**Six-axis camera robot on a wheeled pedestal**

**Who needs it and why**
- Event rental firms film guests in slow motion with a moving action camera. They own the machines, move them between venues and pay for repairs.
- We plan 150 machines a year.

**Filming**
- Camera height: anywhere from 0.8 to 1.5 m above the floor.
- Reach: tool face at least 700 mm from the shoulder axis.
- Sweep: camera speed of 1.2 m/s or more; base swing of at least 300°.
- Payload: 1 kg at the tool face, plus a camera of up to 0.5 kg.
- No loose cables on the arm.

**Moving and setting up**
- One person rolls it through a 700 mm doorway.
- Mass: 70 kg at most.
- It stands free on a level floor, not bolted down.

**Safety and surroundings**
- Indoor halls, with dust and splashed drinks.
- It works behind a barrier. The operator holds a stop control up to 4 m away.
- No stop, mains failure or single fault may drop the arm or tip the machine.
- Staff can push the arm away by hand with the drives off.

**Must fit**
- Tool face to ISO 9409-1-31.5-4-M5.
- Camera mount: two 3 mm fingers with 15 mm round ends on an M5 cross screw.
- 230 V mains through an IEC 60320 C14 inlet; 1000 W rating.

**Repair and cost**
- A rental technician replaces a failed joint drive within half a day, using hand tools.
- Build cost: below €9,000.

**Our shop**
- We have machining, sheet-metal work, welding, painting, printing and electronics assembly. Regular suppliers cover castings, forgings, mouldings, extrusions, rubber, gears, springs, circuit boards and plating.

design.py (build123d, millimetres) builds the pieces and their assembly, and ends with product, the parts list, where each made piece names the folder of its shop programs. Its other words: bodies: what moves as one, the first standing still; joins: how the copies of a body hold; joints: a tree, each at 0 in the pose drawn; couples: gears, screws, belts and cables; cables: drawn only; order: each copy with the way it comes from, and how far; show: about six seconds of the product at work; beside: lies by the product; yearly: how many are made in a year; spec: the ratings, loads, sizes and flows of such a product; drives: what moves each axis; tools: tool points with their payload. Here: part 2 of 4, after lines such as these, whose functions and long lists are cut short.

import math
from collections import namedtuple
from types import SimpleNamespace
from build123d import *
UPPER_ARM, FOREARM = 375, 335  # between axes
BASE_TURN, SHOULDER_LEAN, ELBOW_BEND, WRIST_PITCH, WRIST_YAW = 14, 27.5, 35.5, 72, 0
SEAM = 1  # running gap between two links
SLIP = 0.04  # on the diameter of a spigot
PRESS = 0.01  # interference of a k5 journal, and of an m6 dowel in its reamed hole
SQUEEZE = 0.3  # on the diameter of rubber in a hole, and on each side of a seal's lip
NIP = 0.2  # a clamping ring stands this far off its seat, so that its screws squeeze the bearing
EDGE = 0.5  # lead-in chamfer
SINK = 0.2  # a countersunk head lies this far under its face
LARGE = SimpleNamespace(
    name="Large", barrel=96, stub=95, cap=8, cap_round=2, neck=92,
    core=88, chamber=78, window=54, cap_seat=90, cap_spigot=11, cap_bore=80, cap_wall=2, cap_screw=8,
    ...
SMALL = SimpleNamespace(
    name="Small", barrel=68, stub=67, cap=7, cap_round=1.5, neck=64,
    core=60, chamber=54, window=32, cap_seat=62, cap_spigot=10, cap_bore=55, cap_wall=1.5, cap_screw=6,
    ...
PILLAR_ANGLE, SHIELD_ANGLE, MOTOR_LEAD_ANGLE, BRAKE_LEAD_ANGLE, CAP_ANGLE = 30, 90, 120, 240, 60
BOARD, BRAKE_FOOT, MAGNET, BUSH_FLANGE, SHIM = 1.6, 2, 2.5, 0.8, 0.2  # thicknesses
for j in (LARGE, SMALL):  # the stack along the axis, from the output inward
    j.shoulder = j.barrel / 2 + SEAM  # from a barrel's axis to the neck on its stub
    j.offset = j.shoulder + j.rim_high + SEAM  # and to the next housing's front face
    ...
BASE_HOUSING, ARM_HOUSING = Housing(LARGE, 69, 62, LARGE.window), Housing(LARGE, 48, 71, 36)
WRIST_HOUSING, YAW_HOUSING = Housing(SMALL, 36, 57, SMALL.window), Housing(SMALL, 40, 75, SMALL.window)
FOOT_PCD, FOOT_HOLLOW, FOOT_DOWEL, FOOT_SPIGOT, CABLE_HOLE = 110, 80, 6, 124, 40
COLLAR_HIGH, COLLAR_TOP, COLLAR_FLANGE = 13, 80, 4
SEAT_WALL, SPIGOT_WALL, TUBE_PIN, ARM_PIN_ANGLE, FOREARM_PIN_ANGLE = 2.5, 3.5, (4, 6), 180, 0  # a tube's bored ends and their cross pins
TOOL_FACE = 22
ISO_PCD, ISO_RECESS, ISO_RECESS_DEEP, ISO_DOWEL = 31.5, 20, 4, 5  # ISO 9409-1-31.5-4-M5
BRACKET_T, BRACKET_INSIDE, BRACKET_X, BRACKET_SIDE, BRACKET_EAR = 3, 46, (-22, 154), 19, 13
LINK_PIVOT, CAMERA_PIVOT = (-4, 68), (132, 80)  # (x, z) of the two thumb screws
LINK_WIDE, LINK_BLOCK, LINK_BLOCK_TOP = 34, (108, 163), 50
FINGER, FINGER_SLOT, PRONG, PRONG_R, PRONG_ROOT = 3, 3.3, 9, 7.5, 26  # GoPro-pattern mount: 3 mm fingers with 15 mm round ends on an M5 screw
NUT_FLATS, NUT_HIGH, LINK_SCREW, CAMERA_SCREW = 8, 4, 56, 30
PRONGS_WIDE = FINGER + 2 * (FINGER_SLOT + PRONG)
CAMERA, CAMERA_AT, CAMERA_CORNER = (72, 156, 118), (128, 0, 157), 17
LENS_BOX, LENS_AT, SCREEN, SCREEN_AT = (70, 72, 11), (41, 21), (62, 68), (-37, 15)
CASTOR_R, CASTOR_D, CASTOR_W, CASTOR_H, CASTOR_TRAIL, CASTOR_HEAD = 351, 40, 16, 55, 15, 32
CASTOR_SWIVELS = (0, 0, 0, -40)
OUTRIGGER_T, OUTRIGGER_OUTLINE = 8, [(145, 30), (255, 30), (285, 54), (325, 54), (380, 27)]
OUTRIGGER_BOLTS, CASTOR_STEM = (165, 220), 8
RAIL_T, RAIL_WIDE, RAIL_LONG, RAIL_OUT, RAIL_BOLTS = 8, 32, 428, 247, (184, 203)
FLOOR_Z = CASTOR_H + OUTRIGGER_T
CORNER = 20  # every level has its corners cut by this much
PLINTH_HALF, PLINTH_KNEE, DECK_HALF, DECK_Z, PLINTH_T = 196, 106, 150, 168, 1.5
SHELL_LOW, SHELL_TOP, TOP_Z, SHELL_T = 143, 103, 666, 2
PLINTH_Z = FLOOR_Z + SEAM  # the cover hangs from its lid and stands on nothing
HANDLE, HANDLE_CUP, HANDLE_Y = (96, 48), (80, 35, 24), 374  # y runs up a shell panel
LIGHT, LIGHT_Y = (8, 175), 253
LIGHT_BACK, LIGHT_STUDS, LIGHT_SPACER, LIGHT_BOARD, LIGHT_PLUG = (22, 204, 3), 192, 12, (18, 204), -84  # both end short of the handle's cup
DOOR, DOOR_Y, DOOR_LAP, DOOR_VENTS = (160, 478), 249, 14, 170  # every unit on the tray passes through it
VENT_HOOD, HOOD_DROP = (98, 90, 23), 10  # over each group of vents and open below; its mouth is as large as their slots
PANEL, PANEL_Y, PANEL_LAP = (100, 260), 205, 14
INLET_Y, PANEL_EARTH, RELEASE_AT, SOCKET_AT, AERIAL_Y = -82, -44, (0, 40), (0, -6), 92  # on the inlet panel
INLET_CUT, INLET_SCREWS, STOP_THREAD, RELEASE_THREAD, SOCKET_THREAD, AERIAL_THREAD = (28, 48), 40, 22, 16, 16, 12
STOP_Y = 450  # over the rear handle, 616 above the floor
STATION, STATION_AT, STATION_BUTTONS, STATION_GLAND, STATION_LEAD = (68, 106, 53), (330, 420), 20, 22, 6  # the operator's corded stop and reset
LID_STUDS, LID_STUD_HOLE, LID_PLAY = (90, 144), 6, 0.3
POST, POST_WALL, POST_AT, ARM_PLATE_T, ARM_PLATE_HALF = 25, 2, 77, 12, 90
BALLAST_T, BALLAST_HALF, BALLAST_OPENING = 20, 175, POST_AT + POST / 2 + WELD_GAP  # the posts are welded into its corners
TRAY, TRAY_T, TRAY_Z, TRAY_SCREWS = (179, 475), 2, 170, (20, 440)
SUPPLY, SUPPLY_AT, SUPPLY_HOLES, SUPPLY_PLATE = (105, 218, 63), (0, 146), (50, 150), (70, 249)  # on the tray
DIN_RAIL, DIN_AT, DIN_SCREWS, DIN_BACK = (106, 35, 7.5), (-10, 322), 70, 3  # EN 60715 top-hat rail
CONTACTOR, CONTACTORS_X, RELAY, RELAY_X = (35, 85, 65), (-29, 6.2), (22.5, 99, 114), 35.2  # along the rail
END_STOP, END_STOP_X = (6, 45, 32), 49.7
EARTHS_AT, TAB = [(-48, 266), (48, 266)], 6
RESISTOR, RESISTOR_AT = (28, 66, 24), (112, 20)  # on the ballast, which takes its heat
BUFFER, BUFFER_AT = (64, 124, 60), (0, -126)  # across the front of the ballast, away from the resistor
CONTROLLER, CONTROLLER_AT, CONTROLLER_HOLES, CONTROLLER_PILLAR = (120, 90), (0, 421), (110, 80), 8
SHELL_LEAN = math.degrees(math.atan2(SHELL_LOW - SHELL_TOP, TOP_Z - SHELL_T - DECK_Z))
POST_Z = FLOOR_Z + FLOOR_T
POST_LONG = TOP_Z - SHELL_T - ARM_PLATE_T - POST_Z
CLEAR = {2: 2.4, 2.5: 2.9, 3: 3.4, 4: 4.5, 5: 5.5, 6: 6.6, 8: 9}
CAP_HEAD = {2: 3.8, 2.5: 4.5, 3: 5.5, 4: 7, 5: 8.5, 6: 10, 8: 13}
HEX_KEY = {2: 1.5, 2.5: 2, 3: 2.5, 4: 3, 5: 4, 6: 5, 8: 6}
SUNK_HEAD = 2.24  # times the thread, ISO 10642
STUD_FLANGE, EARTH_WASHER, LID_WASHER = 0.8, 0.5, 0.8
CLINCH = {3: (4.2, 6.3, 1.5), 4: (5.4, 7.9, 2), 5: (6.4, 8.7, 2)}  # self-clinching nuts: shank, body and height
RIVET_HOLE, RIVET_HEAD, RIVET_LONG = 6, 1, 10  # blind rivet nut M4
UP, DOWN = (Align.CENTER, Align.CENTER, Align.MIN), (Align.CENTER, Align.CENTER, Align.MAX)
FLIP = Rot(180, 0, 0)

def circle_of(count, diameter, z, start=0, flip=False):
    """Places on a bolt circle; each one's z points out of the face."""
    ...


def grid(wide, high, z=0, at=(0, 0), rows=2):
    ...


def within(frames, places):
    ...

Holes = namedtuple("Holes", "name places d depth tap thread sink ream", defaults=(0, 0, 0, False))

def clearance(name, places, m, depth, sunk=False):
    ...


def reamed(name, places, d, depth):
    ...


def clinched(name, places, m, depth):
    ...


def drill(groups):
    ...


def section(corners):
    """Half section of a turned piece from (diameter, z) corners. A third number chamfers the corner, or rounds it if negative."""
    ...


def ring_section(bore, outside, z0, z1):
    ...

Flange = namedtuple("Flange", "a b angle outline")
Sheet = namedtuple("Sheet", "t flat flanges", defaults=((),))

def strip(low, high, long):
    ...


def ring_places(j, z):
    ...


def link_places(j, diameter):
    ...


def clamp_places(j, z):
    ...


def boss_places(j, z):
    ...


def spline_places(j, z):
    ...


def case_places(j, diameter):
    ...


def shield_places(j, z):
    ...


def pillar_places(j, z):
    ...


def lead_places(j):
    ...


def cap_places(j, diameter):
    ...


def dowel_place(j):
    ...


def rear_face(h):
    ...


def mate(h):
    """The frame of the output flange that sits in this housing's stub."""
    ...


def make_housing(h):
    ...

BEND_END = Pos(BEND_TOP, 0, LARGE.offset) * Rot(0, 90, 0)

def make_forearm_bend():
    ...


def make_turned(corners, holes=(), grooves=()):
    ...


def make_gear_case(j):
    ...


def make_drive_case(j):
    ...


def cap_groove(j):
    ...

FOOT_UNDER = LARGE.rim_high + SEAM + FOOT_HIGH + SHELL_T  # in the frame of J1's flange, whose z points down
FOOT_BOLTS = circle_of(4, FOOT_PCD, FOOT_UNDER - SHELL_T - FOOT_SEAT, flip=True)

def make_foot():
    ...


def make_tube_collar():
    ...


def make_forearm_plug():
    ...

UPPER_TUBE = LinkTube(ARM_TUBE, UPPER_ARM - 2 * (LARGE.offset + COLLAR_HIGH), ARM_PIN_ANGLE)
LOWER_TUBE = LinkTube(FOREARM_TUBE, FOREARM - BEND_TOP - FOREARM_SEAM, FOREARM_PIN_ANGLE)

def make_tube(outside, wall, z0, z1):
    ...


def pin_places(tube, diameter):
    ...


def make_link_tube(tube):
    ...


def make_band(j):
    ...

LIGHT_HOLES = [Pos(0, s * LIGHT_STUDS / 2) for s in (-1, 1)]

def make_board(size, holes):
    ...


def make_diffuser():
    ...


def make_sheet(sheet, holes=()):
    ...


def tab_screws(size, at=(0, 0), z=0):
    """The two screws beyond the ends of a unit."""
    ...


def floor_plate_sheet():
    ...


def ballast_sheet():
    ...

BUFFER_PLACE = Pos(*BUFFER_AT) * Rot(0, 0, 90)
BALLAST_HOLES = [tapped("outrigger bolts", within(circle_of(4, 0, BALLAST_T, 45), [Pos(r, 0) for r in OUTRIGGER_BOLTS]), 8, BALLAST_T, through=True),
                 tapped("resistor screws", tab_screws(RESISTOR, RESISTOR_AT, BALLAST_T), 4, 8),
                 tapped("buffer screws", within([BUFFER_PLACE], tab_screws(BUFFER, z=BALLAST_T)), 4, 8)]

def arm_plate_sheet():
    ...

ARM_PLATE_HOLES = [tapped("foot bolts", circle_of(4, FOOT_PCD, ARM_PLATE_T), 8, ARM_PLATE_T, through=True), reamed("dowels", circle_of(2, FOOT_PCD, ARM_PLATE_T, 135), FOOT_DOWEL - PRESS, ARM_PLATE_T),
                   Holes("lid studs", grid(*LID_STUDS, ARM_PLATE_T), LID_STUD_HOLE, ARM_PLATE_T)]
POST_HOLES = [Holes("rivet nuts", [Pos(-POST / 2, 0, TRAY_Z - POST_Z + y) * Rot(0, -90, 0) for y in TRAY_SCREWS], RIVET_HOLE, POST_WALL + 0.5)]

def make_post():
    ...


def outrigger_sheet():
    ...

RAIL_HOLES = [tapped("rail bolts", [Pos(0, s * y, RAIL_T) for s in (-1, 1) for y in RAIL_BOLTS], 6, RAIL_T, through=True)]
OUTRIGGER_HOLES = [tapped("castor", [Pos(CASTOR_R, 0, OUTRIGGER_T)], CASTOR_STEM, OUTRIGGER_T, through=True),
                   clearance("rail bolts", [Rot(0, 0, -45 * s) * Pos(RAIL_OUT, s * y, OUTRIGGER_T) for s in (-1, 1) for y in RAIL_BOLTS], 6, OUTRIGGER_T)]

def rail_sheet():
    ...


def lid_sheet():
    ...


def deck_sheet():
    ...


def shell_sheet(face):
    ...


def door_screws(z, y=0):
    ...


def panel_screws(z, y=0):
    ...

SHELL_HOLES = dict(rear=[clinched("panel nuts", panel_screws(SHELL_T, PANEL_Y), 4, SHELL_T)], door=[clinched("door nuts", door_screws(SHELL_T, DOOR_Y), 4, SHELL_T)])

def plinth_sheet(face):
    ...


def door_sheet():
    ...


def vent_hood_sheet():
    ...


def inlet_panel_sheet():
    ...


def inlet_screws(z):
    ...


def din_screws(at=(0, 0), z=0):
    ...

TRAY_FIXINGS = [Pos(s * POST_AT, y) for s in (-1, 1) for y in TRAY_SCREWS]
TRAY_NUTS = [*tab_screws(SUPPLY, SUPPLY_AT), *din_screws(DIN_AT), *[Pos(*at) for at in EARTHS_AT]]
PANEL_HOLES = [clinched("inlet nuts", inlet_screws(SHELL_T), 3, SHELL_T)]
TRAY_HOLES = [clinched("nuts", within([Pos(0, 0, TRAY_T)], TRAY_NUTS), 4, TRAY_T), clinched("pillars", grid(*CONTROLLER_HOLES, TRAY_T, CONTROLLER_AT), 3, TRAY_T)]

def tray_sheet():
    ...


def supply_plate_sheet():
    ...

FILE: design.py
def bracket_sheet():
    (x0, x1), half, start = BRACKET_X, BRACKET_INSIDE / 2 - BRACKET_T, TOOL_FACE + 2 * BRACKET_T
    with BuildSketch() as flat:
        Polygon((x0, -half), (x1, -half), (x1, half), (x0, half), align=None)
        with PolarLocations(ISO_PCD / 2, 4, 45):
            Circle(CLEAR[5] / 2, mode=Mode.SUBTRACT)
    flanges = []
    for s, a, b in ((-1, (x0, -half), (x1, -half)), (1, (x1, half), (x0, half))):  # low sides that rise to an ear at the rear
        middle, side, ear = (x0 + x1) / 2, BRACKET_SIDE - 2 * BRACKET_T, (LINK_PIVOT[0], LINK_PIVOT[1] - start)
        top = ear[1] + BRACKET_EAR
        corners = [(x0, 0), (x1, 0), (x1, side), (ear[0] + 40, side), (ear[0] + BRACKET_EAR, top), (x0, top)]
        with BuildSketch() as leg:
            Polygon(*[(s * (x - middle), y) for x, y in corners[::s]], align=None)
            fillet(leg.vertices().filter_by(lambda v: v.Y > 1), 8)
            if s > 0:
                with Locations((ear[0] - middle, ear[1])):
                    Circle(CLEAR[5] / 2, mode=Mode.SUBTRACT)
        flanges.append(Flange(a, b, 90, leg.sketch))
    return Sheet(BRACKET_T, flat.sketch, flanges)


BRACKET_HOLES = [reamed("tool dowel", circle_of(1, ISO_PCD, BRACKET_T), ISO_DOWEL + 0.05, BRACKET_T),
                 clinched("link nut", [Pos(LINK_PIVOT[0], -BRACKET_INSIDE / 2 - BRACKET_T, LINK_PIVOT[1] - TOOL_FACE) * Rot(90, 0, 0)], 5, BRACKET_T)]


def make_pronged_link():
    (x0, x1), floor = LINK_BLOCK, TOOL_FACE + BRACKET_T
    with BuildPart() as link:  # pivots between the bracket's ears; its front block lies in the bracket
        with BuildSketch(Plane.XZ):
            Polygon((LINK_PIVOT[0], LINK_PIVOT[1] - 9), (40, 48), (x0 + 4, floor + 7), (x0 + 4, LINK_BLOCK_TOP - 2), (40, 64), (LINK_PIVOT[0], LINK_PIVOT[1] + 9), align=None)
        extrude(amount=LINK_WIDE / 2, both=True)
        with Locations((74, 0, 62)):  # finger recess between two ribs
            Box(48, LINK_WIDE - 12, 30, mode=Mode.SUBTRACT)
        with BuildSketch(Plane.XZ):  # the hub fills the gap between the ears, as it does once they are drawn in
            with Locations(LINK_PIVOT):
                Circle(BRACKET_EAR)
        extrude(amount=BRACKET_INSIDE / 2, both=True)
        with BuildSketch(Plane.YZ.offset(x0)) as block:
            with Locations((0, floor)):
                Rectangle(BRACKET_INSIDE - 1, LINK_BLOCK_TOP - floor, align=(Align.CENTER, Align.MIN))
            fillet(block.vertices(), 4)
        extrude(amount=x1 - x0)
        with Locations((x1, 0, LINK_BLOCK_TOP - 9)):  # grip notch in the nose
            Box(8, BRACKET_INSIDE - 11, 7, mode=Mode.SUBTRACT)
        with BuildSketch(Plane.XZ):
            with Locations(CAMERA_PIVOT):
                Circle(PRONG_R)
            with Locations((CAMERA_PIVOT[0], LINK_BLOCK_TOP)):
                add(strip(PRONG_ROOT, 2 * PRONG_R, CAMERA_PIVOT[1] - LINK_BLOCK_TOP))
        extrude(amount=PRONGS_WIDE / 2, both=True)
        with BuildSketch(Plane.XZ.offset(-PRONGS_WIDE / 2)):  # pocket that keys and keeps the dome nut
            with Locations(CAMERA_PIVOT):
                RegularPolygon(NUT_FLATS / 2 - 0.03, 6, major_radius=False)
        extrude(amount=NUT_HIGH, mode=Mode.SUBTRACT)
        with Locations(*[(CAMERA_PIVOT[0], s * (FINGER + FINGER_SLOT) / 2, LINK_BLOCK_TOP + 4) for s in (-1, 1)]):
            Box(40, FINGER_SLOT, 50, align=UP, mode=Mode.SUBTRACT)
        with BuildSketch(Plane.XZ):
            with Locations(LINK_PIVOT, CAMERA_PIVOT):
                Circle(CLEAR[5] / 2)
        extrude(amount=BRACKET_INSIDE, both=True, mode=Mode.SUBTRACT)
    return link.part


# ================================================================ bought fasteners
def hex_socket(key, z, deep):
    with BuildSketch(Plane.XY.offset(z), mode=Mode.PRIVATE) as socket:
        RegularPolygon(key / 2, 6, major_radius=False)
    extrude(socket.sketch, amount=-deep, mode=Mode.SUBTRACT)


def make_cap_screw(m, long):
    with BuildPart() as screw:
        revolve(section([(0, -long), (m, -long, m / 9), (m, 0), (CAP_HEAD[m], 0), (CAP_HEAD[m], m, m / 12), (0, m)]), Axis.Z)
        hex_socket(HEX_KEY[m], m, 0.55 * m)
    return screw.part


def make_sunk_screw(m, long):
    with BuildPart() as screw:
        revolve(section([(0, -long), (m, -long, m / 10), (m, (1 - SUNK_HEAD) * m / 2), (SUNK_HEAD * m, 0), (0, 0)]), Axis.Z)
        hex_socket(0.62 * m, 0, 0.45 * m)
    return screw.part


def make_button_screw(m, long):
    with BuildPart() as screw:
        revolve(section([(0, -long), (m, -long, m / 9), (m, 0), (1.9 * m, 0), (1.9 * m, 0.55 * m, -0.45 * m), (0, 0.55 * m)]), Axis.Z)
        hex_socket(0.62 * m, 0.55 * m, 0.35 * m)
    return screw.part


def make_nut(m, flats, high, dome=0):
    with BuildPart() as nut:
        with BuildSketch():
            RegularPolygon(flats / 2, 6, major_radius=False)
        extrude(amount=high)
        if dome:
            revolve(section([(0, high), (flats - 0.5, high), (flats - 0.5, dome, 0.6 - flats / 2), (0, dome)]), Axis.Z)
        Cylinder(m / 2, dome - 2.5 if dome else high, align=UP, mode=Mode.SUBTRACT)
    return nut.part


def make_pillar(m, flats, high, stud):
    with BuildPart() as pillar:
        with BuildSketch():
            RegularPolygon(flats / 2, 6, major_radius=False, rotation=30)
        extrude(amount=high)
        Cylinder(m / 2, stud, align=DOWN)
        with Locations((0, 0, high)):
            Hole(m / 2, 6)
    return pillar.part


def make_dowel(d, long):
    return make_turned([(0, 0), (d, 0, 0.3), (d, long, 0.3), (0, long)])


def make_weld_stud(m, long):
    return make_turned([(0, 0), (m + 1.5, 0), (m + 1.5, STUD_FLANGE), (m, STUD_FLANGE), (m, long, 0.3), (0, long)])


def make_clinch_nut(m):
    shank, body, high = CLINCH[m]
    return make_turned([(m, -0.9), (shank, -0.9), (shank, 0), (body, 0), (body, high), (m, high)])


def make_rivet_nut():
    neck = 4.5 - RIVET_LONG
    return make_turned([(4.7, RIVET_HEAD), (9, RIVET_HEAD), (9, 0), (RIVET_HOLE, 0), (RIVET_HOLE, -RIVET_LONG, 0.4), (4, -RIVET_LONG), (4, neck), (4.7, neck)])


def make_toothed_washer():
    with BuildPart() as washer:  # DIN 6797 A, M4
        add(make_tube(8, 1.85, 0, EARTH_WASHER))
        with PolarLocations(4, 8):
            Box(2, 1.2, 2, mode=Mode.SUBTRACT)
    return washer.part


def make_thumb_screw(shank, stem, wing):
    with BuildPart() as screw:  # M5; the stem bears on z = 0
        revolve(section([(0, -shank), (5, -shank, 0.5), (5, 0), (15, 0, 0.5), (15, 5), (12, 9), (15, stem - 4), (22, stem + 2), (22, stem + 16, -3), (0, stem + 16)]), Axis.Z)
        with BuildSketch(Plane.XZ) as wings:
            Polygon((-7, stem - 8), (7, stem - 8), (wing / 2, stem + 4), (wing / 2, stem + 17), (-wing / 2, stem + 17), (-wing / 2, stem + 4), align=None)
            fillet(wings.vertices().filter_by(lambda v: v.Z > stem or v.Y > stem), 4)
        extrude(amount=4, both=True)
    return screw.part


# ================================================================ bought parts of a joint, most in the joint's frame
def race(j, play):
    pitch, middle, roller = (j.main[0] + j.main[1]) / 2, j.main_z + j.main[2] / 2, j.main[2] / 4
    return [(pitch + play, j.main_z), (pitch + play, middle - roller), (pitch + play + 2 * roller, middle), (pitch + play, middle + roller), (pitch + play, -j.main_deep)]


def make_main_bearing_inner(j):
    return make_turned([(j.main[0], -j.main_deep, 0.2), (j.main[0], j.main_z, 0.2), *race(j, -0.1)])


def make_main_bearing_outer(j):
    return make_turned([(j.main[1], -j.main_deep, 0.2), (j.main[1], j.main_z, 0.2), *race(j, 0.1)])


def make_ball_bearing_inner(j):
    return make_turned([(j.journal, 0, 0.2), (j.ball_inner, 0), (j.ball_inner, j.ball_wide), (j.journal, j.ball_wide, 0.2)])


def make_ball_bearing_outer(j):
    shield, wide = j.ball_inner + 0.1, j.ball_wide
    return make_turned([(shield, 0.3), (j.ball_outer, 0.3), (j.ball_outer, 0), (j.ball_od, 0, 0.2), (j.ball_od, wide, 0.2), (j.ball_outer, wide), (j.ball_outer, wide - 0.3), (shield, wide - 0.3)])


def make_wave_washer(j):
    return make_tube(j.ball_od - 0.2, (j.ball_od - j.ball_outer - 0.4) / 2, j.rear_z - j.wave, j.rear_z + NIP)


def make_lip_seal(j):
    bore, outside, wide, top = j.seal[0] - 2 * SQUEEZE, j.seal[1] + SQUEEZE, j.seal[2], -SEAM
    return make_turned([(outside, top), (outside, top - wide), (outside - 1.6, top - wide), (outside - 1.6, top - 0.9), (bore + 2.2, top - 0.9), (bore + 1.4, top - wide + 0.4),
                        (bore, top - wide + 0.6), (bore, top - wide + 1.4), (bore + 1.4, top)])


def make_v_ring(j):
    lip, wide = j.v_ring
    bore, body, waist = j.tube_stock - SQUEEZE, (j.tube_stock + lip) / 2 + 0.6, j.v_ring_z - 0.6 * wide  # it grips the cable tube, and its lip presses on the counterface
    return make_turned([(bore, j.v_ring_z), (body, j.v_ring_z), (lip, waist), (j.shaft_bore + 0.2, waist), (lip, j.lip_z + 0.3), (lip, j.lip_z - 0.15), (lip - 0.6, j.lip_z - 0.15), (bore, waist - 0.3)])


def make_backing_ring(j):
    bore, outside, thick = j.backing  # DIN 988: the hole runs a little over its nominal size
    return make_tube(outside, (outside - bore) / 2 - 0.03, 0, thick)


def make_o_ring(j):
    with BuildPart() as ring:
        Torus(j.cap_seat / 2 - 0.75, 0.75)
    return ring.part


def make_grommet(j):
    bore = j.tube - 2 * j.tube_wall
    return make_turned([(bore - 1, BUSH_FLANGE, -0.4), (j.tube, BUSH_FLANGE), (j.tube, 0), (bore + SQUEEZE, 0), (bore + SQUEEZE, -4), (bore - 1, -4)])


def make_cable_grip(j):
    plug = j.tube - 2 * j.tube_wall + SQUEEZE
    with BuildPart() as grip:  # holds the three cores where they leave the output flange, so that no pull reaches a plug
        revolve(section([(0, BUSH_FLANGE), (j.tube, BUSH_FLANGE), (j.tube, 0), (plug, 0), (plug, -6, 0.4), (0, -6)]), Axis.Z)
        with BuildSketch():
            SlotCenterToCenter(2 * (j.wire + 0.1), j.wire, rotation=90)
        extrude(amount=7, both=True, mode=Mode.SUBTRACT)
    return grip.part


def make_lead_bush(j):
    return make_tube(j.lead_hole + SQUEEZE, 0.6 + SQUEEZE / 2, -j.shield, 0)


def make_friction_shim(j):
    with BuildPart() as shim:  # diamond coated: it triples the torque that the flexspline's screws carry
        add(make_tube(j.boss - 0.6, (j.boss - j.sleeve - 0.8) / 2, j.boss_z, j.boss_z + SHIM))
        drill([clearance("screws", boss_places(j, j.boss_z), j.boss_m, SHIM)])
    return shim.part


def make_circular_spline(j):
    return make_turned([(1.002 * j.teeth, j.spline_z), (j.spline, j.spline_z, 0.4), (j.spline, j.web_z, 0.4), (1.002 * j.teeth, j.web_z)],
                       [Holes("screws", spline_places(j, j.web_z), j.spline_hole, j.spline_wide)])


def make_flexspline(j):
    d, t, z = 0.993 * j.teeth, 0.012 * j.teeth, j.boss_z
    return make_turned([(j.sleeve, z), (j.boss, z), (j.boss, z - t / 2), (d - 8 * t, z - t / 2), (d - t, z - 4 * t), (d - t, j.spline_z + t), (d, j.spline_z), (d, j.web_z),
                        (d - 3 * t, j.web_z), (d - 3 * t, z - 4.5 * t), (d - 9 * t, z - 1.5 * t), (j.boss, z - 1.5 * t), (j.boss, z - j.boss_thick), (j.sleeve, z - j.boss_thick)],
                       [clearance("screws", boss_places(j, z - j.boss_thick), j.boss_m, j.boss_thick)])


def key_flat(j, z0, z1):
    """The flat in a hub's bore, which bears on the flat of the rotor shaft."""
    with BuildSketch(Plane.XY.offset(z0), mode=Mode.PRIVATE) as flat:
        Circle(j.journal / 2 + 0.5)
        split(bisect_by=Plane.YZ.offset(j.journal / 2 - j.flat + 0.02))
    extrude(flat.sketch, amount=z1 - z0)


def make_wave_generator(j):
    ball, track, back, hub = 0.07 * j.teeth, 0.82 * j.teeth, j.web_z + 0.3, j.ball_inner - 0.2
    with BuildPart() as generator:
        revolve(section([(j.journal + 0.02, j.spline_z), (0.95 * j.teeth, j.spline_z), (0.95 * j.teeth, back), (hub, back), (hub, j.web_z - j.hub_long), (j.journal + 0.02, j.web_z - j.hub_long)]), Axis.Z)
        revolve(ring_section(track - 0.8 * ball, track + 0.8 * ball, j.spline_z - j.spline_wide / 2, j.spline_z), Axis.Z, mode=Mode.SUBTRACT)
        with Locations(*circle_of(23, track, j.spline_z - j.spline_wide / 2)):
            Cylinder(ball / 2, ball)
        key_flat(j, back, j.spline_z)
    return generator.part


def make_stator(j):
    with BuildPart() as stack:
        add(make_tube(j.motor[0], (j.motor[0] - j.motor_bore) / 2, j.stack_z - j.motor[1], j.stack_z))
        with Locations(*circle_of(j.slots, j.motor_bore, j.stack_z)):
            Box(2.4, 1.2, j.motor[1], align=DOWN, mode=Mode.SUBTRACT)
    return stack.part


def make_windings(j):
    outer, inner = j.motor[0] - 2 * j.motor_rim, j.motor_bore + 2.6
    with BuildPart() as windings:
        for z, way in ((j.stack_z, j.coil), (j.stack_z - j.motor[1], -j.coil)):
            revolve(section([(inner, z), (outer, z), (outer, z + way, 1), (inner, z + way, 1)]), Axis.Z)
            with Locations(*circle_of(j.slots, (outer + inner) / 2, z + way)):
                Box(8, 0.9, 1.5 * j.coil, mode=Mode.SUBTRACT)
    return windings.part


def make_rotor(j):
    outer = j.motor_bore - 2 * j.air_gap
    with BuildPart() as rotor:
        add(make_tube(outer, (outer - j.rotor_bore) / 2, j.rotor_z, j.stack_z + 2))
        with Locations(*circle_of(j.poles, outer, j.rotor_z)):
            Box(3, 0.5, j.motor[1] + 4, align=UP, mode=Mode.SUBTRACT)
    return rotor.part


def make_brake_body(j):
    foot, bore, disc = j.shield_z - BRAKE_FOOT, j.brake_bore, j.brake - 5
    with BuildPart() as brake:
        revolve(section([(bore, j.shield_z), (j.brake, j.shield_z), (j.brake, j.brake_z, 0.5), (bore, j.brake_z), (bore, foot - 2.2), (disc + 1, foot - 2.2), (disc + 1, foot), (bore, foot)]), Axis.Z)
        revolve(ring_section(j.brake - 1, j.brake + 1, foot - 4, foot - 3.6), Axis.Z, mode=Mode.SUBTRACT)
        with BuildSketch(Plane.XY.offset(foot)):
            with PolarLocations((j.shield_pcd + j.brake) / 4 - 0.5, 3, SHIELD_ANGLE):
                Rectangle((j.shield_pcd - j.brake) / 2 + 1, 2 * j.m)
            with PolarLocations(j.shield_pcd / 2, 3, SHIELD_ANGLE):
                Circle(j.m)
        extrude(amount=BRAKE_FOOT)
        drill([clearance("screws", shield_places(j, foot), j.m, BRAKE_FOOT)])
    return brake.part


def make_brake_disc(j):
    foot, bore, end, nose = j.shield_z - BRAKE_FOOT, j.journal + 0.02, j.tail_z + 3.5, j.ball_inner - 0.2
    with BuildPart() as disc:
        revolve(section([(bore, j.rear_z), (nose, j.rear_z), (nose, j.shield_z), (j.brake_hub, j.shield_z), (j.brake_hub, foot - 0.1), (j.brake - 5, foot - 0.1), (j.brake - 5, foot - 2.1),
                         (j.brake_hub, foot - 2.1), (j.brake_hub, end), (bore, end)]), Axis.Z)
        key_flat(j, end, j.shield_z)
    return disc.part


def make_motor_encoder_ring(j):
    """A steel cup with the magnets at its rim. Two screws in its jack holes bear on the brake and draw off both rings."""
    bore, hub, inside, lip, back = j.journal - PRESS, j.brake_bore - 1, j.magnets[0] + 1, j.journal - 2, j.magnet_z + MAGNET  # N6 on the k5 journal
    return make_turned([(bore, j.tail_z + 3.5, 0.3), (hub, j.tail_z + 3.5), (hub, back), (j.magnets[1], back), (j.magnets[1], j.magnet_z), (inside, j.magnet_z),
                        (inside, j.nonius_z + 2), (lip, j.nonius_z + 2), (lip, j.tail_z), (bore, j.tail_z)],
                       [Holes("jack holes", circle_of(2, j.jack_pcd, back), j.boss_m, MAGNET)])


def make_output_encoder_ring(j):
    bore, hub, shoulder, back = j.tube - 2 * PRESS, j.journal - 3, j.tail_z - 0.5, j.nonius_z + 1.5
    return make_turned([(bore, shoulder), (hub, shoulder), (hub, back), (j.magnets[0], back), (j.magnets[0], j.nonius_z), (bore, j.nonius_z)])


def make_circlip(j):
    groove, thick, outside = j.clip
    with BuildPart() as clip:
        with BuildSketch(Plane.XY.offset(j.spline_z)):
            Circle(outside / 2)
            with Locations((outside / 2 - 0.6, 2.2), (outside / 2 - 0.6, -2.2)):
                Circle(1.6)
                Circle(0.7, mode=Mode.SUBTRACT)
            Circle(groove / 2, mode=Mode.SUBTRACT)
            Rectangle(outside, 1, align=(Align.MIN, Align.CENTER), mode=Mode.SUBTRACT)
        extrude(amount=thick)
    return clip.part


# ================================================================ bought parts of the pedestal
CASTOR_AXLE, CASTOR_FORK = (CASTOR_TRAIL, 0, CASTOR_D / 2 - CASTOR_H), CASTOR_W + 3


def make_castor_head():
    return make_turned([(0, OUTRIGGER_T), (CASTOR_STEM, OUTRIGGER_T, 0.6), (CASTOR_STEM, 0), (CASTOR_HEAD, 0, -1.5), (CASTOR_HEAD, -4), (11, -4), (11, -6.4), (15, -6.4), (15, -8), (0, -8)])


def make_castor_fork():
    top, (x, _, z) = -4.2, CASTOR_AXLE
    with BuildPart() as fork:
        with BuildSketch(Plane.XY.offset(top)):
            Circle(CASTOR_HEAD / 2)
            with Locations((4, 0)):
                Rectangle(CASTOR_HEAD, CASTOR_FORK + 4)
            Circle(5.6, mode=Mode.SUBTRACT)
        extrude(amount=-2)
        with BuildSketch(Plane.XZ.offset(CASTOR_FORK / 2), Plane.XZ.offset(-CASTOR_FORK / 2 - 2)):
            Polygon((-12, top), (-12, top - 5), (x - 5.5, z - 2), (x + 6, z), (20, top), align=None)
            with Locations((x, z)):
                Circle(6)
        extrude(amount=2)
        with BuildSketch(Plane.XZ):
            Polygon((19, top), (19, top - 2), (30, -12), (47, -8), (47, -5.5), (31, -9), align=None)
        extrude(amount=CASTOR_FORK / 2, both=True)
        with Locations(Location(CASTOR_AXLE, (90, 0, 0))):
            Cylinder(4, CASTOR_FORK + 8)
            Cylinder(4, CASTOR_FORK, mode=Mode.SUBTRACT)
            Cylinder(2.5, CASTOR_FORK)
    return fork.part


def make_castor_wheel():
    hub, half, web = CASTOR_FORK / 2 - 0.2, CASTOR_W / 2, CASTOR_W / 4
    side = [(5.2, hub), (12, hub), (12, web), (0.7 * CASTOR_D, web), (0.7 * CASTOR_D, half), (CASTOR_D, half, -3.5)]
    return make_turned([*side, *[(c[0], -c[1], *c[2:]) for c in side[::-1]]])


def make_handle():
    wide, high, deep = HANDLE_CUP
    with BuildPart() as handle:
        with BuildSketch():
            RectangleRounded(*HANDLE, 3)
        extrude(amount=-3)
        chamfer(handle.faces().sort_by(Axis.Z)[0].edges(), 1)
        with BuildSketch():
            RectangleRounded(wide, high, 2)
        extrude(amount=deep)
        with BuildSketch(Plane.YZ.offset(22), Plane.YZ.offset(-22)):  # barbs behind the sheet
            Polygon((-high / 2 - 0.8, SHELL_T + 0.25), (high / 2 + 0.8, SHELL_T + 0.25), (high / 2, SHELL_T + 5), (-high / 2, SHELL_T + 5), align=None)
        extrude(amount=6, both=True)
        with BuildSketch(Plane.XY.offset(-3)):
            RectangleRounded(wide - 3.2, high - 3.2, 1.5)
        extrude(amount=deep + 1.4, mode=Mode.SUBTRACT)
    return handle.part


SUPPLY_TERMINALS = dict(live=-48, neutral=-38, earth=-28, minus=0, minus_2=10, plus=30, plus_2=40)
TERMINAL_HIGH, UNIT_FOOT = 20, 3


def make_power_supply():
    wide, long, high = SUPPLY
    with BuildPart() as supply:
        Box(wide, long, high, align=UP)
        with Locations((0, long / 2, TERMINAL_HIGH - 2)):
            Box(wide - 4, 32, high, align=UP, mode=Mode.SUBTRACT)
        with Locations(*[(x, long / 2 - 8, TERMINAL_HIGH) for x in SUPPLY_TERMINALS.values()]):
            Cylinder(3.5, 2, align=DOWN)
        with BuildSketch(Plane.XY.offset(high)):  # fan grille and vents
            with Locations((0, -long / 4)):
                for r in (28, 20, 12):
                    Circle(r)
                    Circle(r - 4, mode=Mode.SUBTRACT)
            with Locations((0, long / 4)):
                with GridLocations(10, 1, 9, 1):
                    Rectangle(4, 40)
        extrude(amount=-2, mode=Mode.SUBTRACT)
        with Locations(*grid(*SUPPLY_HOLES)):
            Cylinder(2, 5, align=UP, mode=Mode.SUBTRACT)
    return supply.part


def make_braking_resistor():
    with BuildPart() as resistor:
        Box(*RESISTOR, align=UP)
        chamfer(resistor.faces().sort_by(Axis.Z)[-1].edges(), 1.5)
        with BuildSketch():
            SlotCenterToCenter(RESISTOR[1] + 2 * TAB, 11, rotation=90)
        extrude(amount=UNIT_FOOT)
        with Locations(*tab_screws(RESISTOR, z=UNIT_FOOT)):
            Hole(CLEAR[4] / 2, UNIT_FOOT)
        with Locations((-4, 0, RESISTOR[2]), (4, 0, RESISTOR[2])):
            Box(2, RESISTOR[1], 4, mode=Mode.SUBTRACT)
    return resistor.part


BUFFER_TERMINALS = {name: (BUFFER[0] / 2 - 8, y, BUFFER[2]) for name, y in dict(plus=-30, minus=-20, contact=-5, contact_2=5).items()}


def make_buffer_module():
    with BuildPart() as module:
        Box(*BUFFER, align=UP)
        chamfer(module.faces().sort_by(Axis.Z)[-1].edges(), 1.5)
        with BuildSketch():
            SlotCenterToCenter(BUFFER[1] + 2 * TAB, 11, rotation=90)
        extrude(amount=UNIT_FOOT)
        with Locations(*tab_screws(BUFFER, z=UNIT_FOOT)):
            Hole(CLEAR[4] / 2, UNIT_FOOT)
        with Locations(*BUFFER_TERMINALS.values()):
            Hole(2.2, 1)
    return module.part


def make_din_rail():
    long, wide, high = DIN_RAIL
    with BuildPart() as rail:
        with BuildSketch(Plane.YZ):
            Rectangle(wide - 8, high, align=UP[1:])
            with Locations((0, high - 1)):
                Rectangle(wide, 1, align=UP[1:])
            with Locations((0, 1)):
                Rectangle(wide - 10, high, align=UP[1:], mode=Mode.SUBTRACT)
        extrude(amount=long / 2, both=True)
        with Locations(*din_screws(z=1)):
            Hole(CLEAR[4] / 2, 1)
    return rail.part


# Terminals stand in four rows, from the lower left; their names are those of EN 50005.
RELAY_TERMINALS = ["S21", "S22", "S34", None, "S11", "S12", "S33", None, "38", "48", "37", "47", "A1", "A2", "13", "14"]
CONTACTOR_TERMINALS = ["1", "3", "A2", None, None, "21", None, None, "22", "2", "4", "A1"]


def unit_terminal(size, terminals, k):
    across = len(terminals) // 4
    return (k % across - (across - 1) / 2) * size[0] / (across + 0.2), (-1, -0.6, 0.6, 1)[k // across] * (size[1] / 2 - 7), DIN_BACK + size[2]


def make_rail_unit(size, terminals=()):
    """A contactor, relay or end stop that snaps over the rail's flanges."""
    half, top = DIN_RAIL[1] / 2 + 0.1, DIN_RAIL[2]
    catch = [(half, top), (half, top - 1.1), (half - 0.7, top - 1.1), (half, DIN_BACK)]
    with BuildPart() as unit:
        with Locations((0, 0, DIN_BACK)):
            Box(*size, align=UP)
        chamfer(unit.faces().sort_by(Axis.Z)[-1].edges(), 1)
        with BuildSketch(Plane.YZ):
            Polygon(*catch, *[(-y, z) for y, z in reversed(catch)], align=None)
        extrude(amount=size[0], both=True, mode=Mode.SUBTRACT)
        if terminals:
            with Locations(*[unit_terminal(size, terminals, k) for k, name in enumerate(terminals) if name]):
                Hole(2.2, 1)
            with Locations((0, 0, DIN_BACK + size[2])):
                Box(size[0] - 8, 10, 2, mode=Mode.SUBTRACT)
    return unit.part


INLET_DEEP, STOP_DEEP, RELEASE_DEEP, PANEL_THREAD, SOCKET_NOSE = 24, 47, 26, 13, 9
STOP_COLLAR, STOP_HEAD, STOP_NUT, STOP_BLOCK, STOP_STEM, STOP_RISE, STOP_TRAVEL = (29.5, 11), (40, 19), (29, 6), (10, 38), 18, 39, 5


def make_inlet():
    wide, high = INLET_CUT
    with BuildPart() as inlet:
        with BuildSketch():
            RectangleRounded(INLET_SCREWS + 10, high + 3.5, 4)
        extrude(amount=-UNIT_FOOT)
        with BuildSketch():
            RectangleRounded(wide - 0.6, high - 0.6, 1.5)
        extrude(amount=INLET_DEEP)
        with Locations((0, -13, -UNIT_FOOT)):
            Box(24, 16.5, 17, align=UP, mode=Mode.SUBTRACT)
        with Locations((-7, -15, 0), (7, -15, 0), (0, -11, 0)):
            Box(2, 4, 14, align=UP)
        with Locations((0, 15, -UNIT_FOOT), (0, 2, -UNIT_FOOT)):  # rocker and fuse drawer
            Box(19, 9, 2, align=DOWN)
        with Locations((-INLET_SCREWS / 2, 0), (INLET_SCREWS / 2, 0)):
            Hole(CLEAR[3] / 2, UNIT_FOOT)
    return inlet.part


# The stop button's collar bears on z = 0 and its head rises along +z
def make_stop_body():
    with BuildPart() as body:
        Cylinder(STOP_COLLAR[0] / 2, STOP_COLLAR[1], align=UP)
        fillet(body.edges().group_by(Axis.Z)[-1], 1.2)
        Cylinder(STOP_THREAD / 2, PANEL_THREAD, align=DOWN)
        with Locations((0, 0, STOP_COLLAR[1])):
            Cylinder(STOP_STEM / 2 + 0.15, 2 * STOP_TRAVEL + 2, mode=Mode.SUBTRACT)
    return body.part


def make_stop_head():
    d, high = STOP_HEAD
    with BuildPart() as head:
        with Locations((0, 0, STOP_RISE)):
            Cylinder(d / 2, high, align=DOWN)
        fillet(head.edges().group_by(Axis.Z)[-1], high / 2)
        fillet(head.edges().group_by(Axis.Z)[0], 1.5)
        with Locations((0, 0, STOP_COLLAR[1] - 0.8)):
            Cylinder(STOP_STEM / 2, STOP_RISE - STOP_COLLAR[1] - 2, align=UP)
        with BuildSketch(Plane.XY.offset(STOP_RISE)):  # arrows that show the way to turn
            for angle in (0, 120, 240):
                SlotArc(CenterArc((0, 0), 0.19 * d, angle, 60), 0.035 * d)
            with PolarLocations(0.19 * d, 3):
                RegularPolygon(0.07 * d, 3, rotation=30)
        extrude(amount=-0.7, mode=Mode.SUBTRACT)
    return head.part


def make_stop_nut():
    d, high = STOP_NUT
    with BuildPart() as nut:
        with Locations((0, 0, -SHELL_T - high / 2)):
            Cylinder(d / 2, high)
            with PolarLocations(d / 2, 12):
                Cylinder(0.05 * d, high, mode=Mode.SUBTRACT)
            Cylinder(STOP_THREAD / 2, high, mode=Mode.SUBTRACT)
    return nut.part


def make_stop_contacts():
    wide, long = STOP_BLOCK
    with BuildPart() as contacts:
        with Locations((0, 0, -PANEL_THREAD)):
            Box(STOP_COLLAR[0], STOP_COLLAR[0], 6, align=DOWN)
        fillet(contacts.edges().filter_by(Axis.Z), 2)
        with Locations((-wide / 2, 0, -STOP_DEEP), (wide / 2, 0, -STOP_DEEP)):
            Box(wide - 0.3, long, STOP_DEEP - PANEL_THREAD - 6, align=UP)
        with Locations(*grid(wide, long, 8 - STOP_DEEP)):  # wire entries
            Box(4.5, 12, 4.5, mode=Mode.SUBTRACT)
        with Locations(*grid(wide, long - 10, -STOP_DEEP)):  # terminal screws
            Cylinder(3.25, 6, mode=Mode.SUBTRACT)
            with Locations((0, 0, 2.2)):
                Cylinder(2.75, 2.4)
            with Locations((0, 0, 1)):
                Box(5.5, 1, 1.6, mode=Mode.SUBTRACT)
    return contacts.part


def make_release_button():
    d = RELEASE_THREAD  # its head lies sunk in a guard ring
    return make_turned([(0, RELEASE_DEEP), (d - 2, RELEASE_DEEP, 1), (d - 2, PANEL_THREAD), (d, PANEL_THREAD), (d, 0), (d + 5, 0), (d + 5, -8, 1), (d, -8), (d, -3), (d - 3, -3), (d - 3, -6, -1.5), (0, -6)])


def make_stop_socket():
    d = SOCKET_THREAD
    return make_turned([(0, PANEL_THREAD), (d, PANEL_THREAD), (d, 0), (d + 3, 0), (d + 3, -2), (d, -2), (d, -SOCKET_NOSE, EDGE), (0, -SOCKET_NOSE)])


def make_stop_plug():
    d, mouth = SOCKET_THREAD, 5 - SOCKET_NOSE
    return make_turned([(0, -SOCKET_NOSE), (d, -SOCKET_NOSE), (d, mouth), (d + 3, mouth, EDGE), (d + 3, mouth - 10, EDGE), (d - 1, mouth - 10), (d - 1, mouth - 24, -3), (0, mouth - 24)])


def make_aerial():
    return make_turned([(0, PANEL_THREAD), (AERIAL_THREAD, PANEL_THREAD), (AERIAL_THREAD, 0), (46, 0), (44, -15, -5), (0, -15)])

def make_stop_station():
    wide, long, high = STATION
    with BuildPart() as station:
        with BuildSketch():
            RectangleRounded(wide, long, 8)
        extrude(amount=high)
        fillet(station.edges().group_by(Axis.Z)[-1], 3)
        with Locations((0, STATION_BUTTONS, high)):  # the stop's collar
            Cylinder(STOP_COLLAR[0] / 2, STOP_COLLAR[1], align=UP)
            with Locations((0, 0, STOP_COLLAR[1])):
                Cylinder(STOP_STEM / 2 + 0.15, 2 * STOP_TRAVEL + 2, mode=Mode.SUBTRACT)
        with Locations((0, -STATION_BUTTONS, high)):
            Cylinder(STOP_COLLAR[0] / 2, 8, align=UP)
            Cylinder(STOP_THREAD / 2, 10, align=UP)
        with Locations(Pos(0, -long / 2, high / 4) * Rot(90, 0, 0)):  # cable gland
            Cylinder(STATION_GLAND / 2, STATION_GLAND, align=UP)
    return station.part


# ================================================================ the camera, looking along +x; its origin is the middle of its body
def camera_face(x):
    return Plane.YZ.offset(CAMERA[0] / 2 + x)


def make_camera_body():
    deep, wide, high = CAMERA
    pivot = (CAMERA_PIVOT[0] - CAMERA_AT[0], CAMERA_PIVOT[1] - CAMERA_AT[2])
    with BuildPart() as body:
        with BuildSketch(Plane.YZ):
            RectangleRounded(wide, high, CAMERA_CORNER)
        extrude(amount=deep / 2, both=True)
        fillet(body.faces().filter_by(Axis.X).edges(), 5)
        with BuildSketch(camera_face(-6)):
            with Locations(LENS_AT):
                RectangleRounded(*LENS_BOX[:2], 14)
        extrude(amount=LENS_BOX[2] + 6)
        fillet(body.faces().sort_by(Axis.X)[-1].edges(), 2)
        for x, at, size in ((LENS_BOX[2], LENS_AT, (LENS_BOX[0] - 10, LENS_BOX[1] - 10)), (0, SCREEN_AT, SCREEN), (1.5 - deep, (0, 0), (wide - 22, high - 24))):  # seats of the glasses
            with BuildSketch(camera_face(x)):
                with Locations(at):
                    RectangleRounded(*size, 9)
            extrude(amount=-1.5, mode=Mode.SUBTRACT)
        with BuildSketch(Plane.XZ.offset(-wide / 2)):  # mode button and microphone drain on the side
            with Locations((-2, -2)):
                RectangleRounded(26, 28, 7)
            with Locations((-2, -31)):
                RectangleRounded(48, 17, 3)
                RectangleRounded(45, 14, 2, mode=Mode.SUBTRACT)
        extrude(amount=1.2, mode=Mode.SUBTRACT)
        with BuildSketch(Plane.XY.offset(high / 2)):  # shutter button
            with Locations((0, -38)):
                RectangleRounded(26, 30, 7)
        extrude(amount=1)
        with BuildSketch(*[Plane.XZ.offset(s * (FINGER + FINGER_SLOT) / 2) for s in (-1, 1)]):  # the fingers fill their slots, as they do once clamped
            with Locations(pivot):
                Circle(PRONG_R)
                Rectangle(2 * PRONG_R, -high / 2 - pivot[1], align=(Align.CENTER, Align.MIN))
                Circle(CLEAR[5] / 2, mode=Mode.SUBTRACT)
        extrude(amount=FINGER_SLOT / 2, both=True)
    return body.part


def make_glass(size, lens=0):
    with BuildPart() as glass:
        with BuildSketch():
            RectangleRounded(*size, 9)
        extrude(amount=-1.5)
        if lens:
            revolve(section([(0, 0), (lens, 0), (lens, 1.2), (lens - 4, 1.2), (lens - 7, 0.3), (lens / 2, 0.3), (lens / 4, 1.2), (0, 1.2)]), Axis.Z)
    return glass.part


# ================================================================ where everything stands
# Each joint has the frame of its housing and the frame of its output flange; they differ by the joint's angle.
FOOT = Pos(0, 0, TOP_Z - SHELL_T + FOOT_UNDER) * FLIP
H1 = FOOT * Rot(0, 0, -90 - BASE_TURN)
F2 = H1 * mate(BASE_HOUSING)
H2 = F2 * Rot(0, 0, 180 - SHOULDER_LEAN)
H3 = H2 * Pos(UPPER_ARM, 0, 0) * Rot(0, 0, 180)
F3 = H3 * Rot(0, 0, 180 + ELBOW_BEND)
H4 = F3 * Pos(FOREARM, 0, LARGE.offset - WRIST_HOUSING.front) * Rot(0, 180, 0)
F4 = H4 * Rot(0, 0, WRIST_PITCH - 180)
H5 = F4 * mate(YAW_HOUSING).inverse()
F5 = H5 * Rot(0, 0, WRIST_YAW - 90)
H6 = TOOL = F5 * mate(WRIST_HOUSING).inverse()
PLUG = H4 * mate(WRIST_HOUSING)

# name, housing, its frame and body, the flange's frame and body, and the joint's number among those of its size
Joint = namedtuple("Joint", "name h case case_body flange flange_body n")
JOINTS = [Joint("base", BASE_HOUSING, H1, "turret", FOOT, "pedestal", 0), Joint("shoulder", ARM_HOUSING, H2, "upper arm", F2, "turret", 1),
          Joint("elbow", ARM_HOUSING, H3, "upper arm", F3, "forearm", 2), Joint("wrist pitch", WRIST_HOUSING, H4, "forearm", F4, "wrist", 0),
          Joint("wrist yaw", YAW_HOUSING, H5, "wrist", F5, "hand", 1), Joint("tool roll", WRIST_HOUSING, H6, "hand", TOOL, "tool", 2)]
COLLARS = [frame * mate(ARM_HOUSING) for frame in (H2, H3)]
ON_UPPER_TUBE, ON_LOWER_TUBE = COLLARS[0] * Pos(0, 0, -COLLAR_HIGH) * FLIP, F3 * BEND_END
TUBE_PINS = [place for frame, tube in ((ON_UPPER_TUBE, UPPER_TUBE), (ON_LOWER_TUBE, LOWER_TUBE)) for place in within([frame], pin_places(tube, tube.d - 2 * TUBE_PIN[1] - SINK))]
QUARTERS, DIAGONALS = circle_of(4, 0, 0), circle_of(4, 0, 0, 45)
REAR, SIDE, FRONT, DOOR_SIDE = within(QUARTERS, [Pos(0, SHELL_LOW, DECK_Z) * Rot(90 + SHELL_LEAN, 0, 0)])
PLINTH_FACES = within(QUARTERS, [Pos(0, PLINTH_HALF, PLINTH_Z) * Rot(90, 0, 0)])
PLINTH_CORNERS = within(DIAGONALS, [Pos(0, (2 * PLINTH_HALF - CORNER) / math.sqrt(2), PLINTH_Z) * Rot(90, 0, 0)])
OUTRIGGERS = within(DIAGONALS, [Pos(0, 0, CASTOR_H)])
CASTORS = [Pos((frame * Pos(CASTOR_R, 0)).position) * Rot(0, 0, swivel) for frame, swivel in zip(OUTRIGGERS, CASTOR_SWIVELS)]
WHEELS = within(CASTORS, [Location(CASTOR_AXLE, (90, 0, 0))])
POSTS = grid(2 * POST_AT, 2 * POST_AT, POST_Z)
ON_TRAY = Plane((-POST_AT - POST / 2 - RIVET_HEAD - TRAY_T, 0, TRAY_Z), x_dir=(0, 1, 0), z_dir=(1, 0, 0)).location
ON_SUPPLY, ON_RAIL = ON_TRAY * Pos(*SUPPLY_AT, TRAY_T), ON_TRAY * Pos(*DIN_AT, TRAY_T)
ON_PANEL, ON_DOOR, ON_LIGHT = REAR * Pos(0, PANEL_Y, -SHELL_T), DOOR_SIDE * Pos(0, DOOR_Y, -SHELL_T), FRONT * Pos(0, LIGHT_Y)
VENT_HOODS = within([ON_DOOR], [Pos(0, s * DOOR_VENTS - HOOD_DROP, -VENT_HOOD[2]) for s in (-1, 1)])
ON_STOP, ON_RESISTOR, ON_STATION = REAR * Pos(0, STOP_Y) * FLIP, Pos(*RESISTOR_AT, POST_Z + BALLAST_T), Pos(*STATION_AT) * Rot(0, 0, -45)
ON_BUFFER = Pos(0, 0, POST_Z + BALLAST_T) * BUFFER_PLACE
ON_STATION_STOP = ON_STATION * Pos(0, STATION_BUTTONS, STATION[2])
UNDER_LID = within(grid(*LID_STUDS, TOP_Z - SHELL_T), [FLIP])
LIGHT_TOP = SHELL_T + LIGHT_BACK[2] + LIGHT_SPACER + BOARD
CONTROLLER_Z = TRAY_T + CONTROLLER_PILLAR
EARTH_STUDS = [REAR * Pos(0, 45, SHELL_T), ON_PANEL * Pos(0, PANEL_EARTH, SHELL_T), ON_DOOR * Pos(-40, -100, SHELL_T), Pos(110, -40, POST_Z + BALLAST_T)]  # shell, inlet panel, door, frame
EARTH_SCREWS = [ON_TRAY * Pos(*at, TRAY_T) for at in EARTHS_AT]
ON_CAMERA = TOOL * Pos(*CAMERA_AT)


def joint_layout(joint):
    """Every piece of one joint: what carries it (the case, the flange or the rotor) and its places there."""
    j, here, cap = joint.h.j, [Pos()], Pos(0, 0, rear_face(joint.h))
    bearings = [Pos(0, 0, j.front_z), Pos(0, 0, j.rear_z)]
    case = {name: here for name in ("gear case", "drive case", "stator", "windings", "circular spline", "wave washer", "end shield", "brake", "seal ring", "lip seal", "main bearing outer")}
    case |= {"motor bearing outer": bearings, "spline screw": spline_places(j, j.web_z), "case screw": case_places(j, j.main[1] - SLIP - 2 * SINK),
             "ring screw": ring_places(j, j.ring_z), "shield screw": shield_places(j, j.shield_z - BRAKE_FOOT),
             "lead bush": lead_places(j), "pillar": pillar_places(j, j.shield_z), "drive board": [Pos(0, 0, j.board_z) * FLIP], "board screw": pillar_places(j, j.board_z - BOARD),
             "cap": [cap], "O-ring": [cap * Pos(0, 0, sum(cap_groove(j)[1:]) / 2)], "cap screw": within([cap], cap_places(j, j.barrel - 2 * SINK))}
    flange = {name: here for name in ("output flange", "main bearing inner", "friction shim", "flexspline", "cable tube", "V-ring", "output encoder ring", "band")}
    flange |= {"clamp ring": [Pos(0, 0, j.main_z - j.m)], "clamp screw": clamp_places(j, j.main_z - j.m + SINK), "flexspline screw": boss_places(j, j.boss_z - j.boss_thick), "link screw": link_places(j, j.neck - 2 * SINK),
               "dowel": [dowel_place(j)], "backing ring": [Pos(0, 0, j.v_ring_z)], "cable grip": [Pos(0, 0, j.floor)], "grommet": [Pos(0, 0, j.nonius_z + BUSH_FLANGE) * FLIP]}
    rotor = {name: here for name in ("rotor shaft", "rotor", "wave generator", "circlip", "counterface", "brake disc", "motor encoder ring")} | {"motor bearing inner": bearings}
    return {name: (body, within([frame], places)) for body, frame, group in ((joint.case_body, joint.case, case), (joint.flange_body, joint.flange, flange), (joint.name + " rotor", joint.case, rotor))
            for name, places in group.items()}


LAYOUT = {joint.name: joint_layout(joint) for joint in JOINTS}


def in_joints(j, name, piece):
    return [place * piece for joint in JOINTS if joint.h.j is j for place in LAYOUT[joint.name][name][1]]


def placed(places, piece):
    return [place * piece for place in places]


def flipped(places):
    return within(places, [FLIP])


def thumb_place(pivot, y):
    """On a thumb screw's axis, with z pointing away from the middle."""
    return TOOL * Pos(pivot[0], y, pivot[1]) * Rot(-90 if y > 0 else 90, 0, 0)


if __name__ == "__main__":
    assembly = Compound(children=[
        Pos(0, 0, FLOOR_Z) * make_sheet(floor_plate_sheet()),  # Floor plate-1
        *placed(POSTS, make_post()),  # Post
        *placed(within(POSTS[::2], POST_HOLES[0].places), make_rivet_nut()),  # Rivet nut
        Pos(0, 0, POST_Z + POST_LONG) * make_sheet(arm_plate_sheet(), ARM_PLATE_HOLES),  # Arm plate-1
        Pos(0, 0, POST_Z) * make_sheet(ballast_sheet(), BALLAST_HOLES),  # Ballast-1
        *placed(OUTRIGGERS, make_sheet(outrigger_sheet(), OUTRIGGER_HOLES)),  # Outrigger
        *placed(flipped(within(OUTRIGGERS, [Pos(r, 0) for r in OUTRIGGER_BOLTS])), make_cap_screw(8, 25)),  # Outrigger bolt
        *placed(within(QUARTERS, [Pos(RAIL_OUT, 0, FLOOR_Z)]), make_sheet(rail_sheet(), RAIL_HOLES)),  # Rail
        *placed(within(OUTRIGGERS, within(OUTRIGGER_HOLES[1].places, [Pos(0, 0, -OUTRIGGER_T) * FLIP])), make_button_screw(6, 16)),  # Rail bolt
        *placed(CASTORS, make_castor_head()),  # Castor head
        *placed(CASTORS, make_castor_fork()),  # Castor fork
        *placed(WHEELS, make_castor_wheel()),  # Castor wheel
        ON_TRAY * make_sheet(tray_sheet(), TRAY_HOLES),  # Tray-1
        *placed(flipped(within([ON_TRAY], TRAY_FIXINGS)), make_button_screw(4, 16)),  # Tray screw
        *placed(flipped(within([ON_TRAY], TRAY_NUTS)), make_clinch_nut(4)),  # Tray nut
        ON_SUPPLY * make_sheet(supply_plate_sheet()),  # Supply plate-1
        ON_SUPPLY * Pos(0, 0, TRAY_T) * make_power_supply(),  # Power supply-1
        *placed(flipped(within([ON_SUPPLY], grid(*SUPPLY_HOLES))), make_button_screw(4, 6)),  # Supply screw
        ON_RAIL * make_din_rail(),  # DIN rail-1
        *placed([ON_RAIL * Pos(x, 0) for x in CONTACTORS_X], make_rail_unit(CONTACTOR, CONTACTOR_TERMINALS)),  # Contactor
        ON_RAIL * Pos(RELAY_X, 0) * make_rail_unit(RELAY, RELAY_TERMINALS),  # Safety relay-1
        *placed([ON_RAIL * Pos(s * END_STOP_X, 0) for s in (-1, 1)], make_rail_unit(END_STOP)),  # End stop
        ON_RESISTOR * make_braking_resistor(),  # Braking resistor-1
        *placed(within([ON_RESISTOR], tab_screws(RESISTOR, z=UNIT_FOOT)), make_cap_screw(4, 10)),  # Resistor screw
        ON_BUFFER * make_buffer_module(),  # Buffer module-1
        *placed(within([ON_BUFFER], tab_screws(BUFFER, z=UNIT_FOOT)), make_cap_screw(4, 10)),  # Buffer screw
        *placed(within([ON_TRAY], [*tab_screws(SUPPLY, SUPPLY_AT, 2 * TRAY_T), *din_screws(DIN_AT, TRAY_T + 1)]), make_cap_screw(4, 8)),  # Unit screw
        *placed(within(EARTH_SCREWS, [Pos(0, 0, EARTH_WASHER)]), make_cap_screw(4, 8)),  # Earth screw
        *placed([*within(EARTH_STUDS, [Pos(0, 0, STUD_FLANGE)]), *EARTH_SCREWS], make_toothed_washer()),  # Earth washer
        *placed(within([ON_TRAY], grid(*CONTROLLER_HOLES, 0, CONTROLLER_AT)), make_tube(CLINCH[3][0], 0.6, 0, CONTROLLER_Z)),  # Controller pillar
        ON_TRAY * Pos(*CONTROLLER_AT, CONTROLLER_Z) * make_board(CONTROLLER, grid(*CONTROLLER_HOLES)),  # Controller board-1
        *placed(within([ON_TRAY], grid(*CONTROLLER_HOLES, CONTROLLER_Z + BOARD, CONTROLLER_AT)), make_cap_screw(3, 6)),  # Controller screw
        Pos(0, 0, TOP_Z - SHELL_T) * make_sheet(lid_sheet()),  # Lid-1
        *placed(UNDER_LID, make_weld_stud(4, 20)),  # Lid stud
        *placed(within(UNDER_LID, [Pos(0, 0, ARM_PLATE_T)]), make_tube(9, 2.35, 0, LID_WASHER)),  # Lid washer
        *placed(within(UNDER_LID, [Pos(0, 0, ARM_PLATE_T + LID_WASHER)]), make_nut(4, 7, 3.2)),  # Lid nut
        FRONT * make_sheet(shell_sheet("front")),  # Shell front-1
        REAR * make_sheet(shell_sheet("rear"), SHELL_HOLES["rear"]),  # Shell rear-1
        SIDE * make_sheet(shell_sheet("side")),  # Shell side-1
        DOOR_SIDE * make_sheet(shell_sheet("door"), SHELL_HOLES["door"]),  # Shell door side-1
        Pos(0, 0, DECK_Z - PLINTH_T) * make_sheet(deck_sheet()),  # Deck-1
        *placed(PLINTH_FACES[::2], make_sheet(plinth_sheet("slot"))),  # Plinth front
        *placed(PLINTH_FACES[1::2], make_sheet(plinth_sheet("plain"))),  # Plinth side
        *placed(PLINTH_CORNERS, make_sheet(plinth_sheet("corner"))),  # Plinth corner
        *placed(within([FRONT, REAR], [Pos(0, HANDLE_Y)]), make_handle()),  # Handle
        *placed(within([ON_LIGHT * Pos(0, 0, SHELL_T)], LIGHT_HOLES), make_weld_stud(3, 20)),  # Light stud
        ON_LIGHT * make_diffuser(),  # Diffuser-1
        *placed(within([ON_LIGHT * Pos(0, 0, SHELL_T + LIGHT_BACK[2])], LIGHT_HOLES), make_tube(7, 1.9, 0, LIGHT_SPACER)),  # Light spacer
        ON_LIGHT * Pos(0, 0, LIGHT_TOP) * Rot(0, 180, 0) * make_board(LIGHT_BOARD, LIGHT_HOLES),  # Light board-1
        *placed(within([ON_LIGHT * Pos(0, 0, LIGHT_TOP)], LIGHT_HOLES), make_nut(3, 5.5, 2.4)),  # Light nut
        *placed(EARTH_STUDS, make_weld_stud(4, 8)),  # Earth stud
        *placed(within(EARTH_STUDS, [Pos(0, 0, STUD_FLANGE + EARTH_WASHER)]), make_nut(4, 7, 3.2)),  # Earth nut
        *placed(within([DOOR_SIDE], SHELL_HOLES["door"][0].places), make_clinch_nut(4)),  # Door nut
        *placed(within([REAR], SHELL_HOLES["rear"][0].places), make_clinch_nut(4)),  # Panel nut
        ON_DOOR * make_sheet(door_sheet()),  # Door-1
        *placed(VENT_HOODS, make_sheet(vent_hood_sheet())),  # Vent hood
        *placed(flipped(within([ON_DOOR], door_screws(0))), make_button_screw(4, 8)),  # Door screw
        ON_PANEL * make_sheet(inlet_panel_sheet(), PANEL_HOLES),  # Inlet panel-1
        *placed(flipped(within([ON_PANEL], panel_screws(0))), make_button_screw(4, 8)),  # Panel screw
        ON_PANEL * Pos(0, INLET_Y) * make_inlet(),  # Mains inlet-1
        *placed(flipped(within([ON_PANEL], inlet_screws(-UNIT_FOOT))), make_button_screw(3, 8)),  # Inlet screw
        *placed(within([ON_PANEL], PANEL_HOLES[0].places), make_clinch_nut(3)),  # Inlet nut
        ON_STOP * make_stop_body(),  # Stop button-1
        ON_STOP * make_stop_head(),  # Stop button head-1
        ON_STOP * make_stop_nut(),  # Stop button nut-1
        ON_STOP * make_stop_contacts(),  # Stop button contacts-1
        ON_PANEL * Pos(*RELEASE_AT) * make_release_button(),  # Release button-1
        ON_PANEL * Pos(*RELEASE_AT, SHELL_T) * make_nut(RELEASE_THREAD, 19, 3),  # Release button nut-1
        ON_PANEL * Pos(*SOCKET_AT) * make_stop_socket(),  # Stop socket-1
        ON_PANEL * Pos(*SOCKET_AT, SHELL_T) * make_nut(SOCKET_THREAD, 19, 3),  # Stop socket nut-1
        ON_PANEL * Pos(*SOCKET_AT) * make_stop_plug(),  # Stop plug-1
        ON_STATION * make_stop_station(),  # Stop station-1
        ON_STATION_STOP * make_stop_head(),  # Stop station head-1
        ON_PANEL * Pos(0, AERIAL_Y) * make_aerial(),  # Aerial-1
        ON_PANEL * Pos(0, AERIAL_Y, SHELL_T) * make_nut(AERIAL_THREAD, 15, 3),  # Aerial nut-1
        FOOT * make_foot(),  # Foot-1
        *placed(circle_of(2, FOOT_PCD, TOP_Z - SHELL_T - ARM_PLATE_T + 1, 135), make_dowel(FOOT_DOWEL, 20)),  # Foot dowel
        *placed(within([FOOT], FOOT_BOLTS), make_cap_screw(8, 30)),  # Foot bolt
        H1 * make_housing(BASE_HOUSING),  # Base housing-1
        *placed([H2, H3], make_housing(ARM_HOUSING)),  # Arm housing
        *placed(COLLARS, make_tube_collar()),  # Tube collar
        *placed(within(COLLARS, [dowel_place(LARGE)]), make_dowel(LARGE.dowel, 2 * LARGE.dowel)),  # Collar dowel
        *placed(within(COLLARS, link_places(LARGE, LARGE.neck - 2 * SINK)), make_sunk_screw(LARGE.link_m, LARGE.link_screw)),  # Collar screw
        *placed(COLLARS, make_band(LARGE)),  # Collar band
        ON_UPPER_TUBE * make_link_tube(UPPER_TUBE),  # Upper arm tube-1
        F3 * make_forearm_bend(),  # Forearm bend-1
        ON_LOWER_TUBE * make_link_tube(LOWER_TUBE),  # Forearm tube-1
        *placed(TUBE_PINS, make_dowel(*TUBE_PIN)),  # Tube pin
        PLUG * make_forearm_plug(),  # Forearm plug-1
        PLUG * dowel_place(SMALL) * make_dowel(SMALL.dowel, 2 * SMALL.dowel),  # Plug dowel-1
        *placed(within([PLUG], link_places(SMALL, SMALL.neck - 2 * SINK)), make_sunk_screw(SMALL.link_m, SMALL.link_screw)),  # Plug screw
        PLUG * make_band(SMALL),  # Forearm band-1
        *placed([H4, H6], make_housing(WRIST_HOUSING)),  # Wrist housing
        H5 * make_housing(YAW_HOUSING),  # Yaw housing-1
        *in_joints(LARGE, "gear case", make_gear_case(LARGE)),  # Large gear case
        *in_joints(LARGE, "drive case", make_drive_case(LARGE)),  # Large drive case
        *in_joints(LARGE, "case screw", make_sunk_screw(LARGE.m, LARGE.case_screw)),  # Large case screw
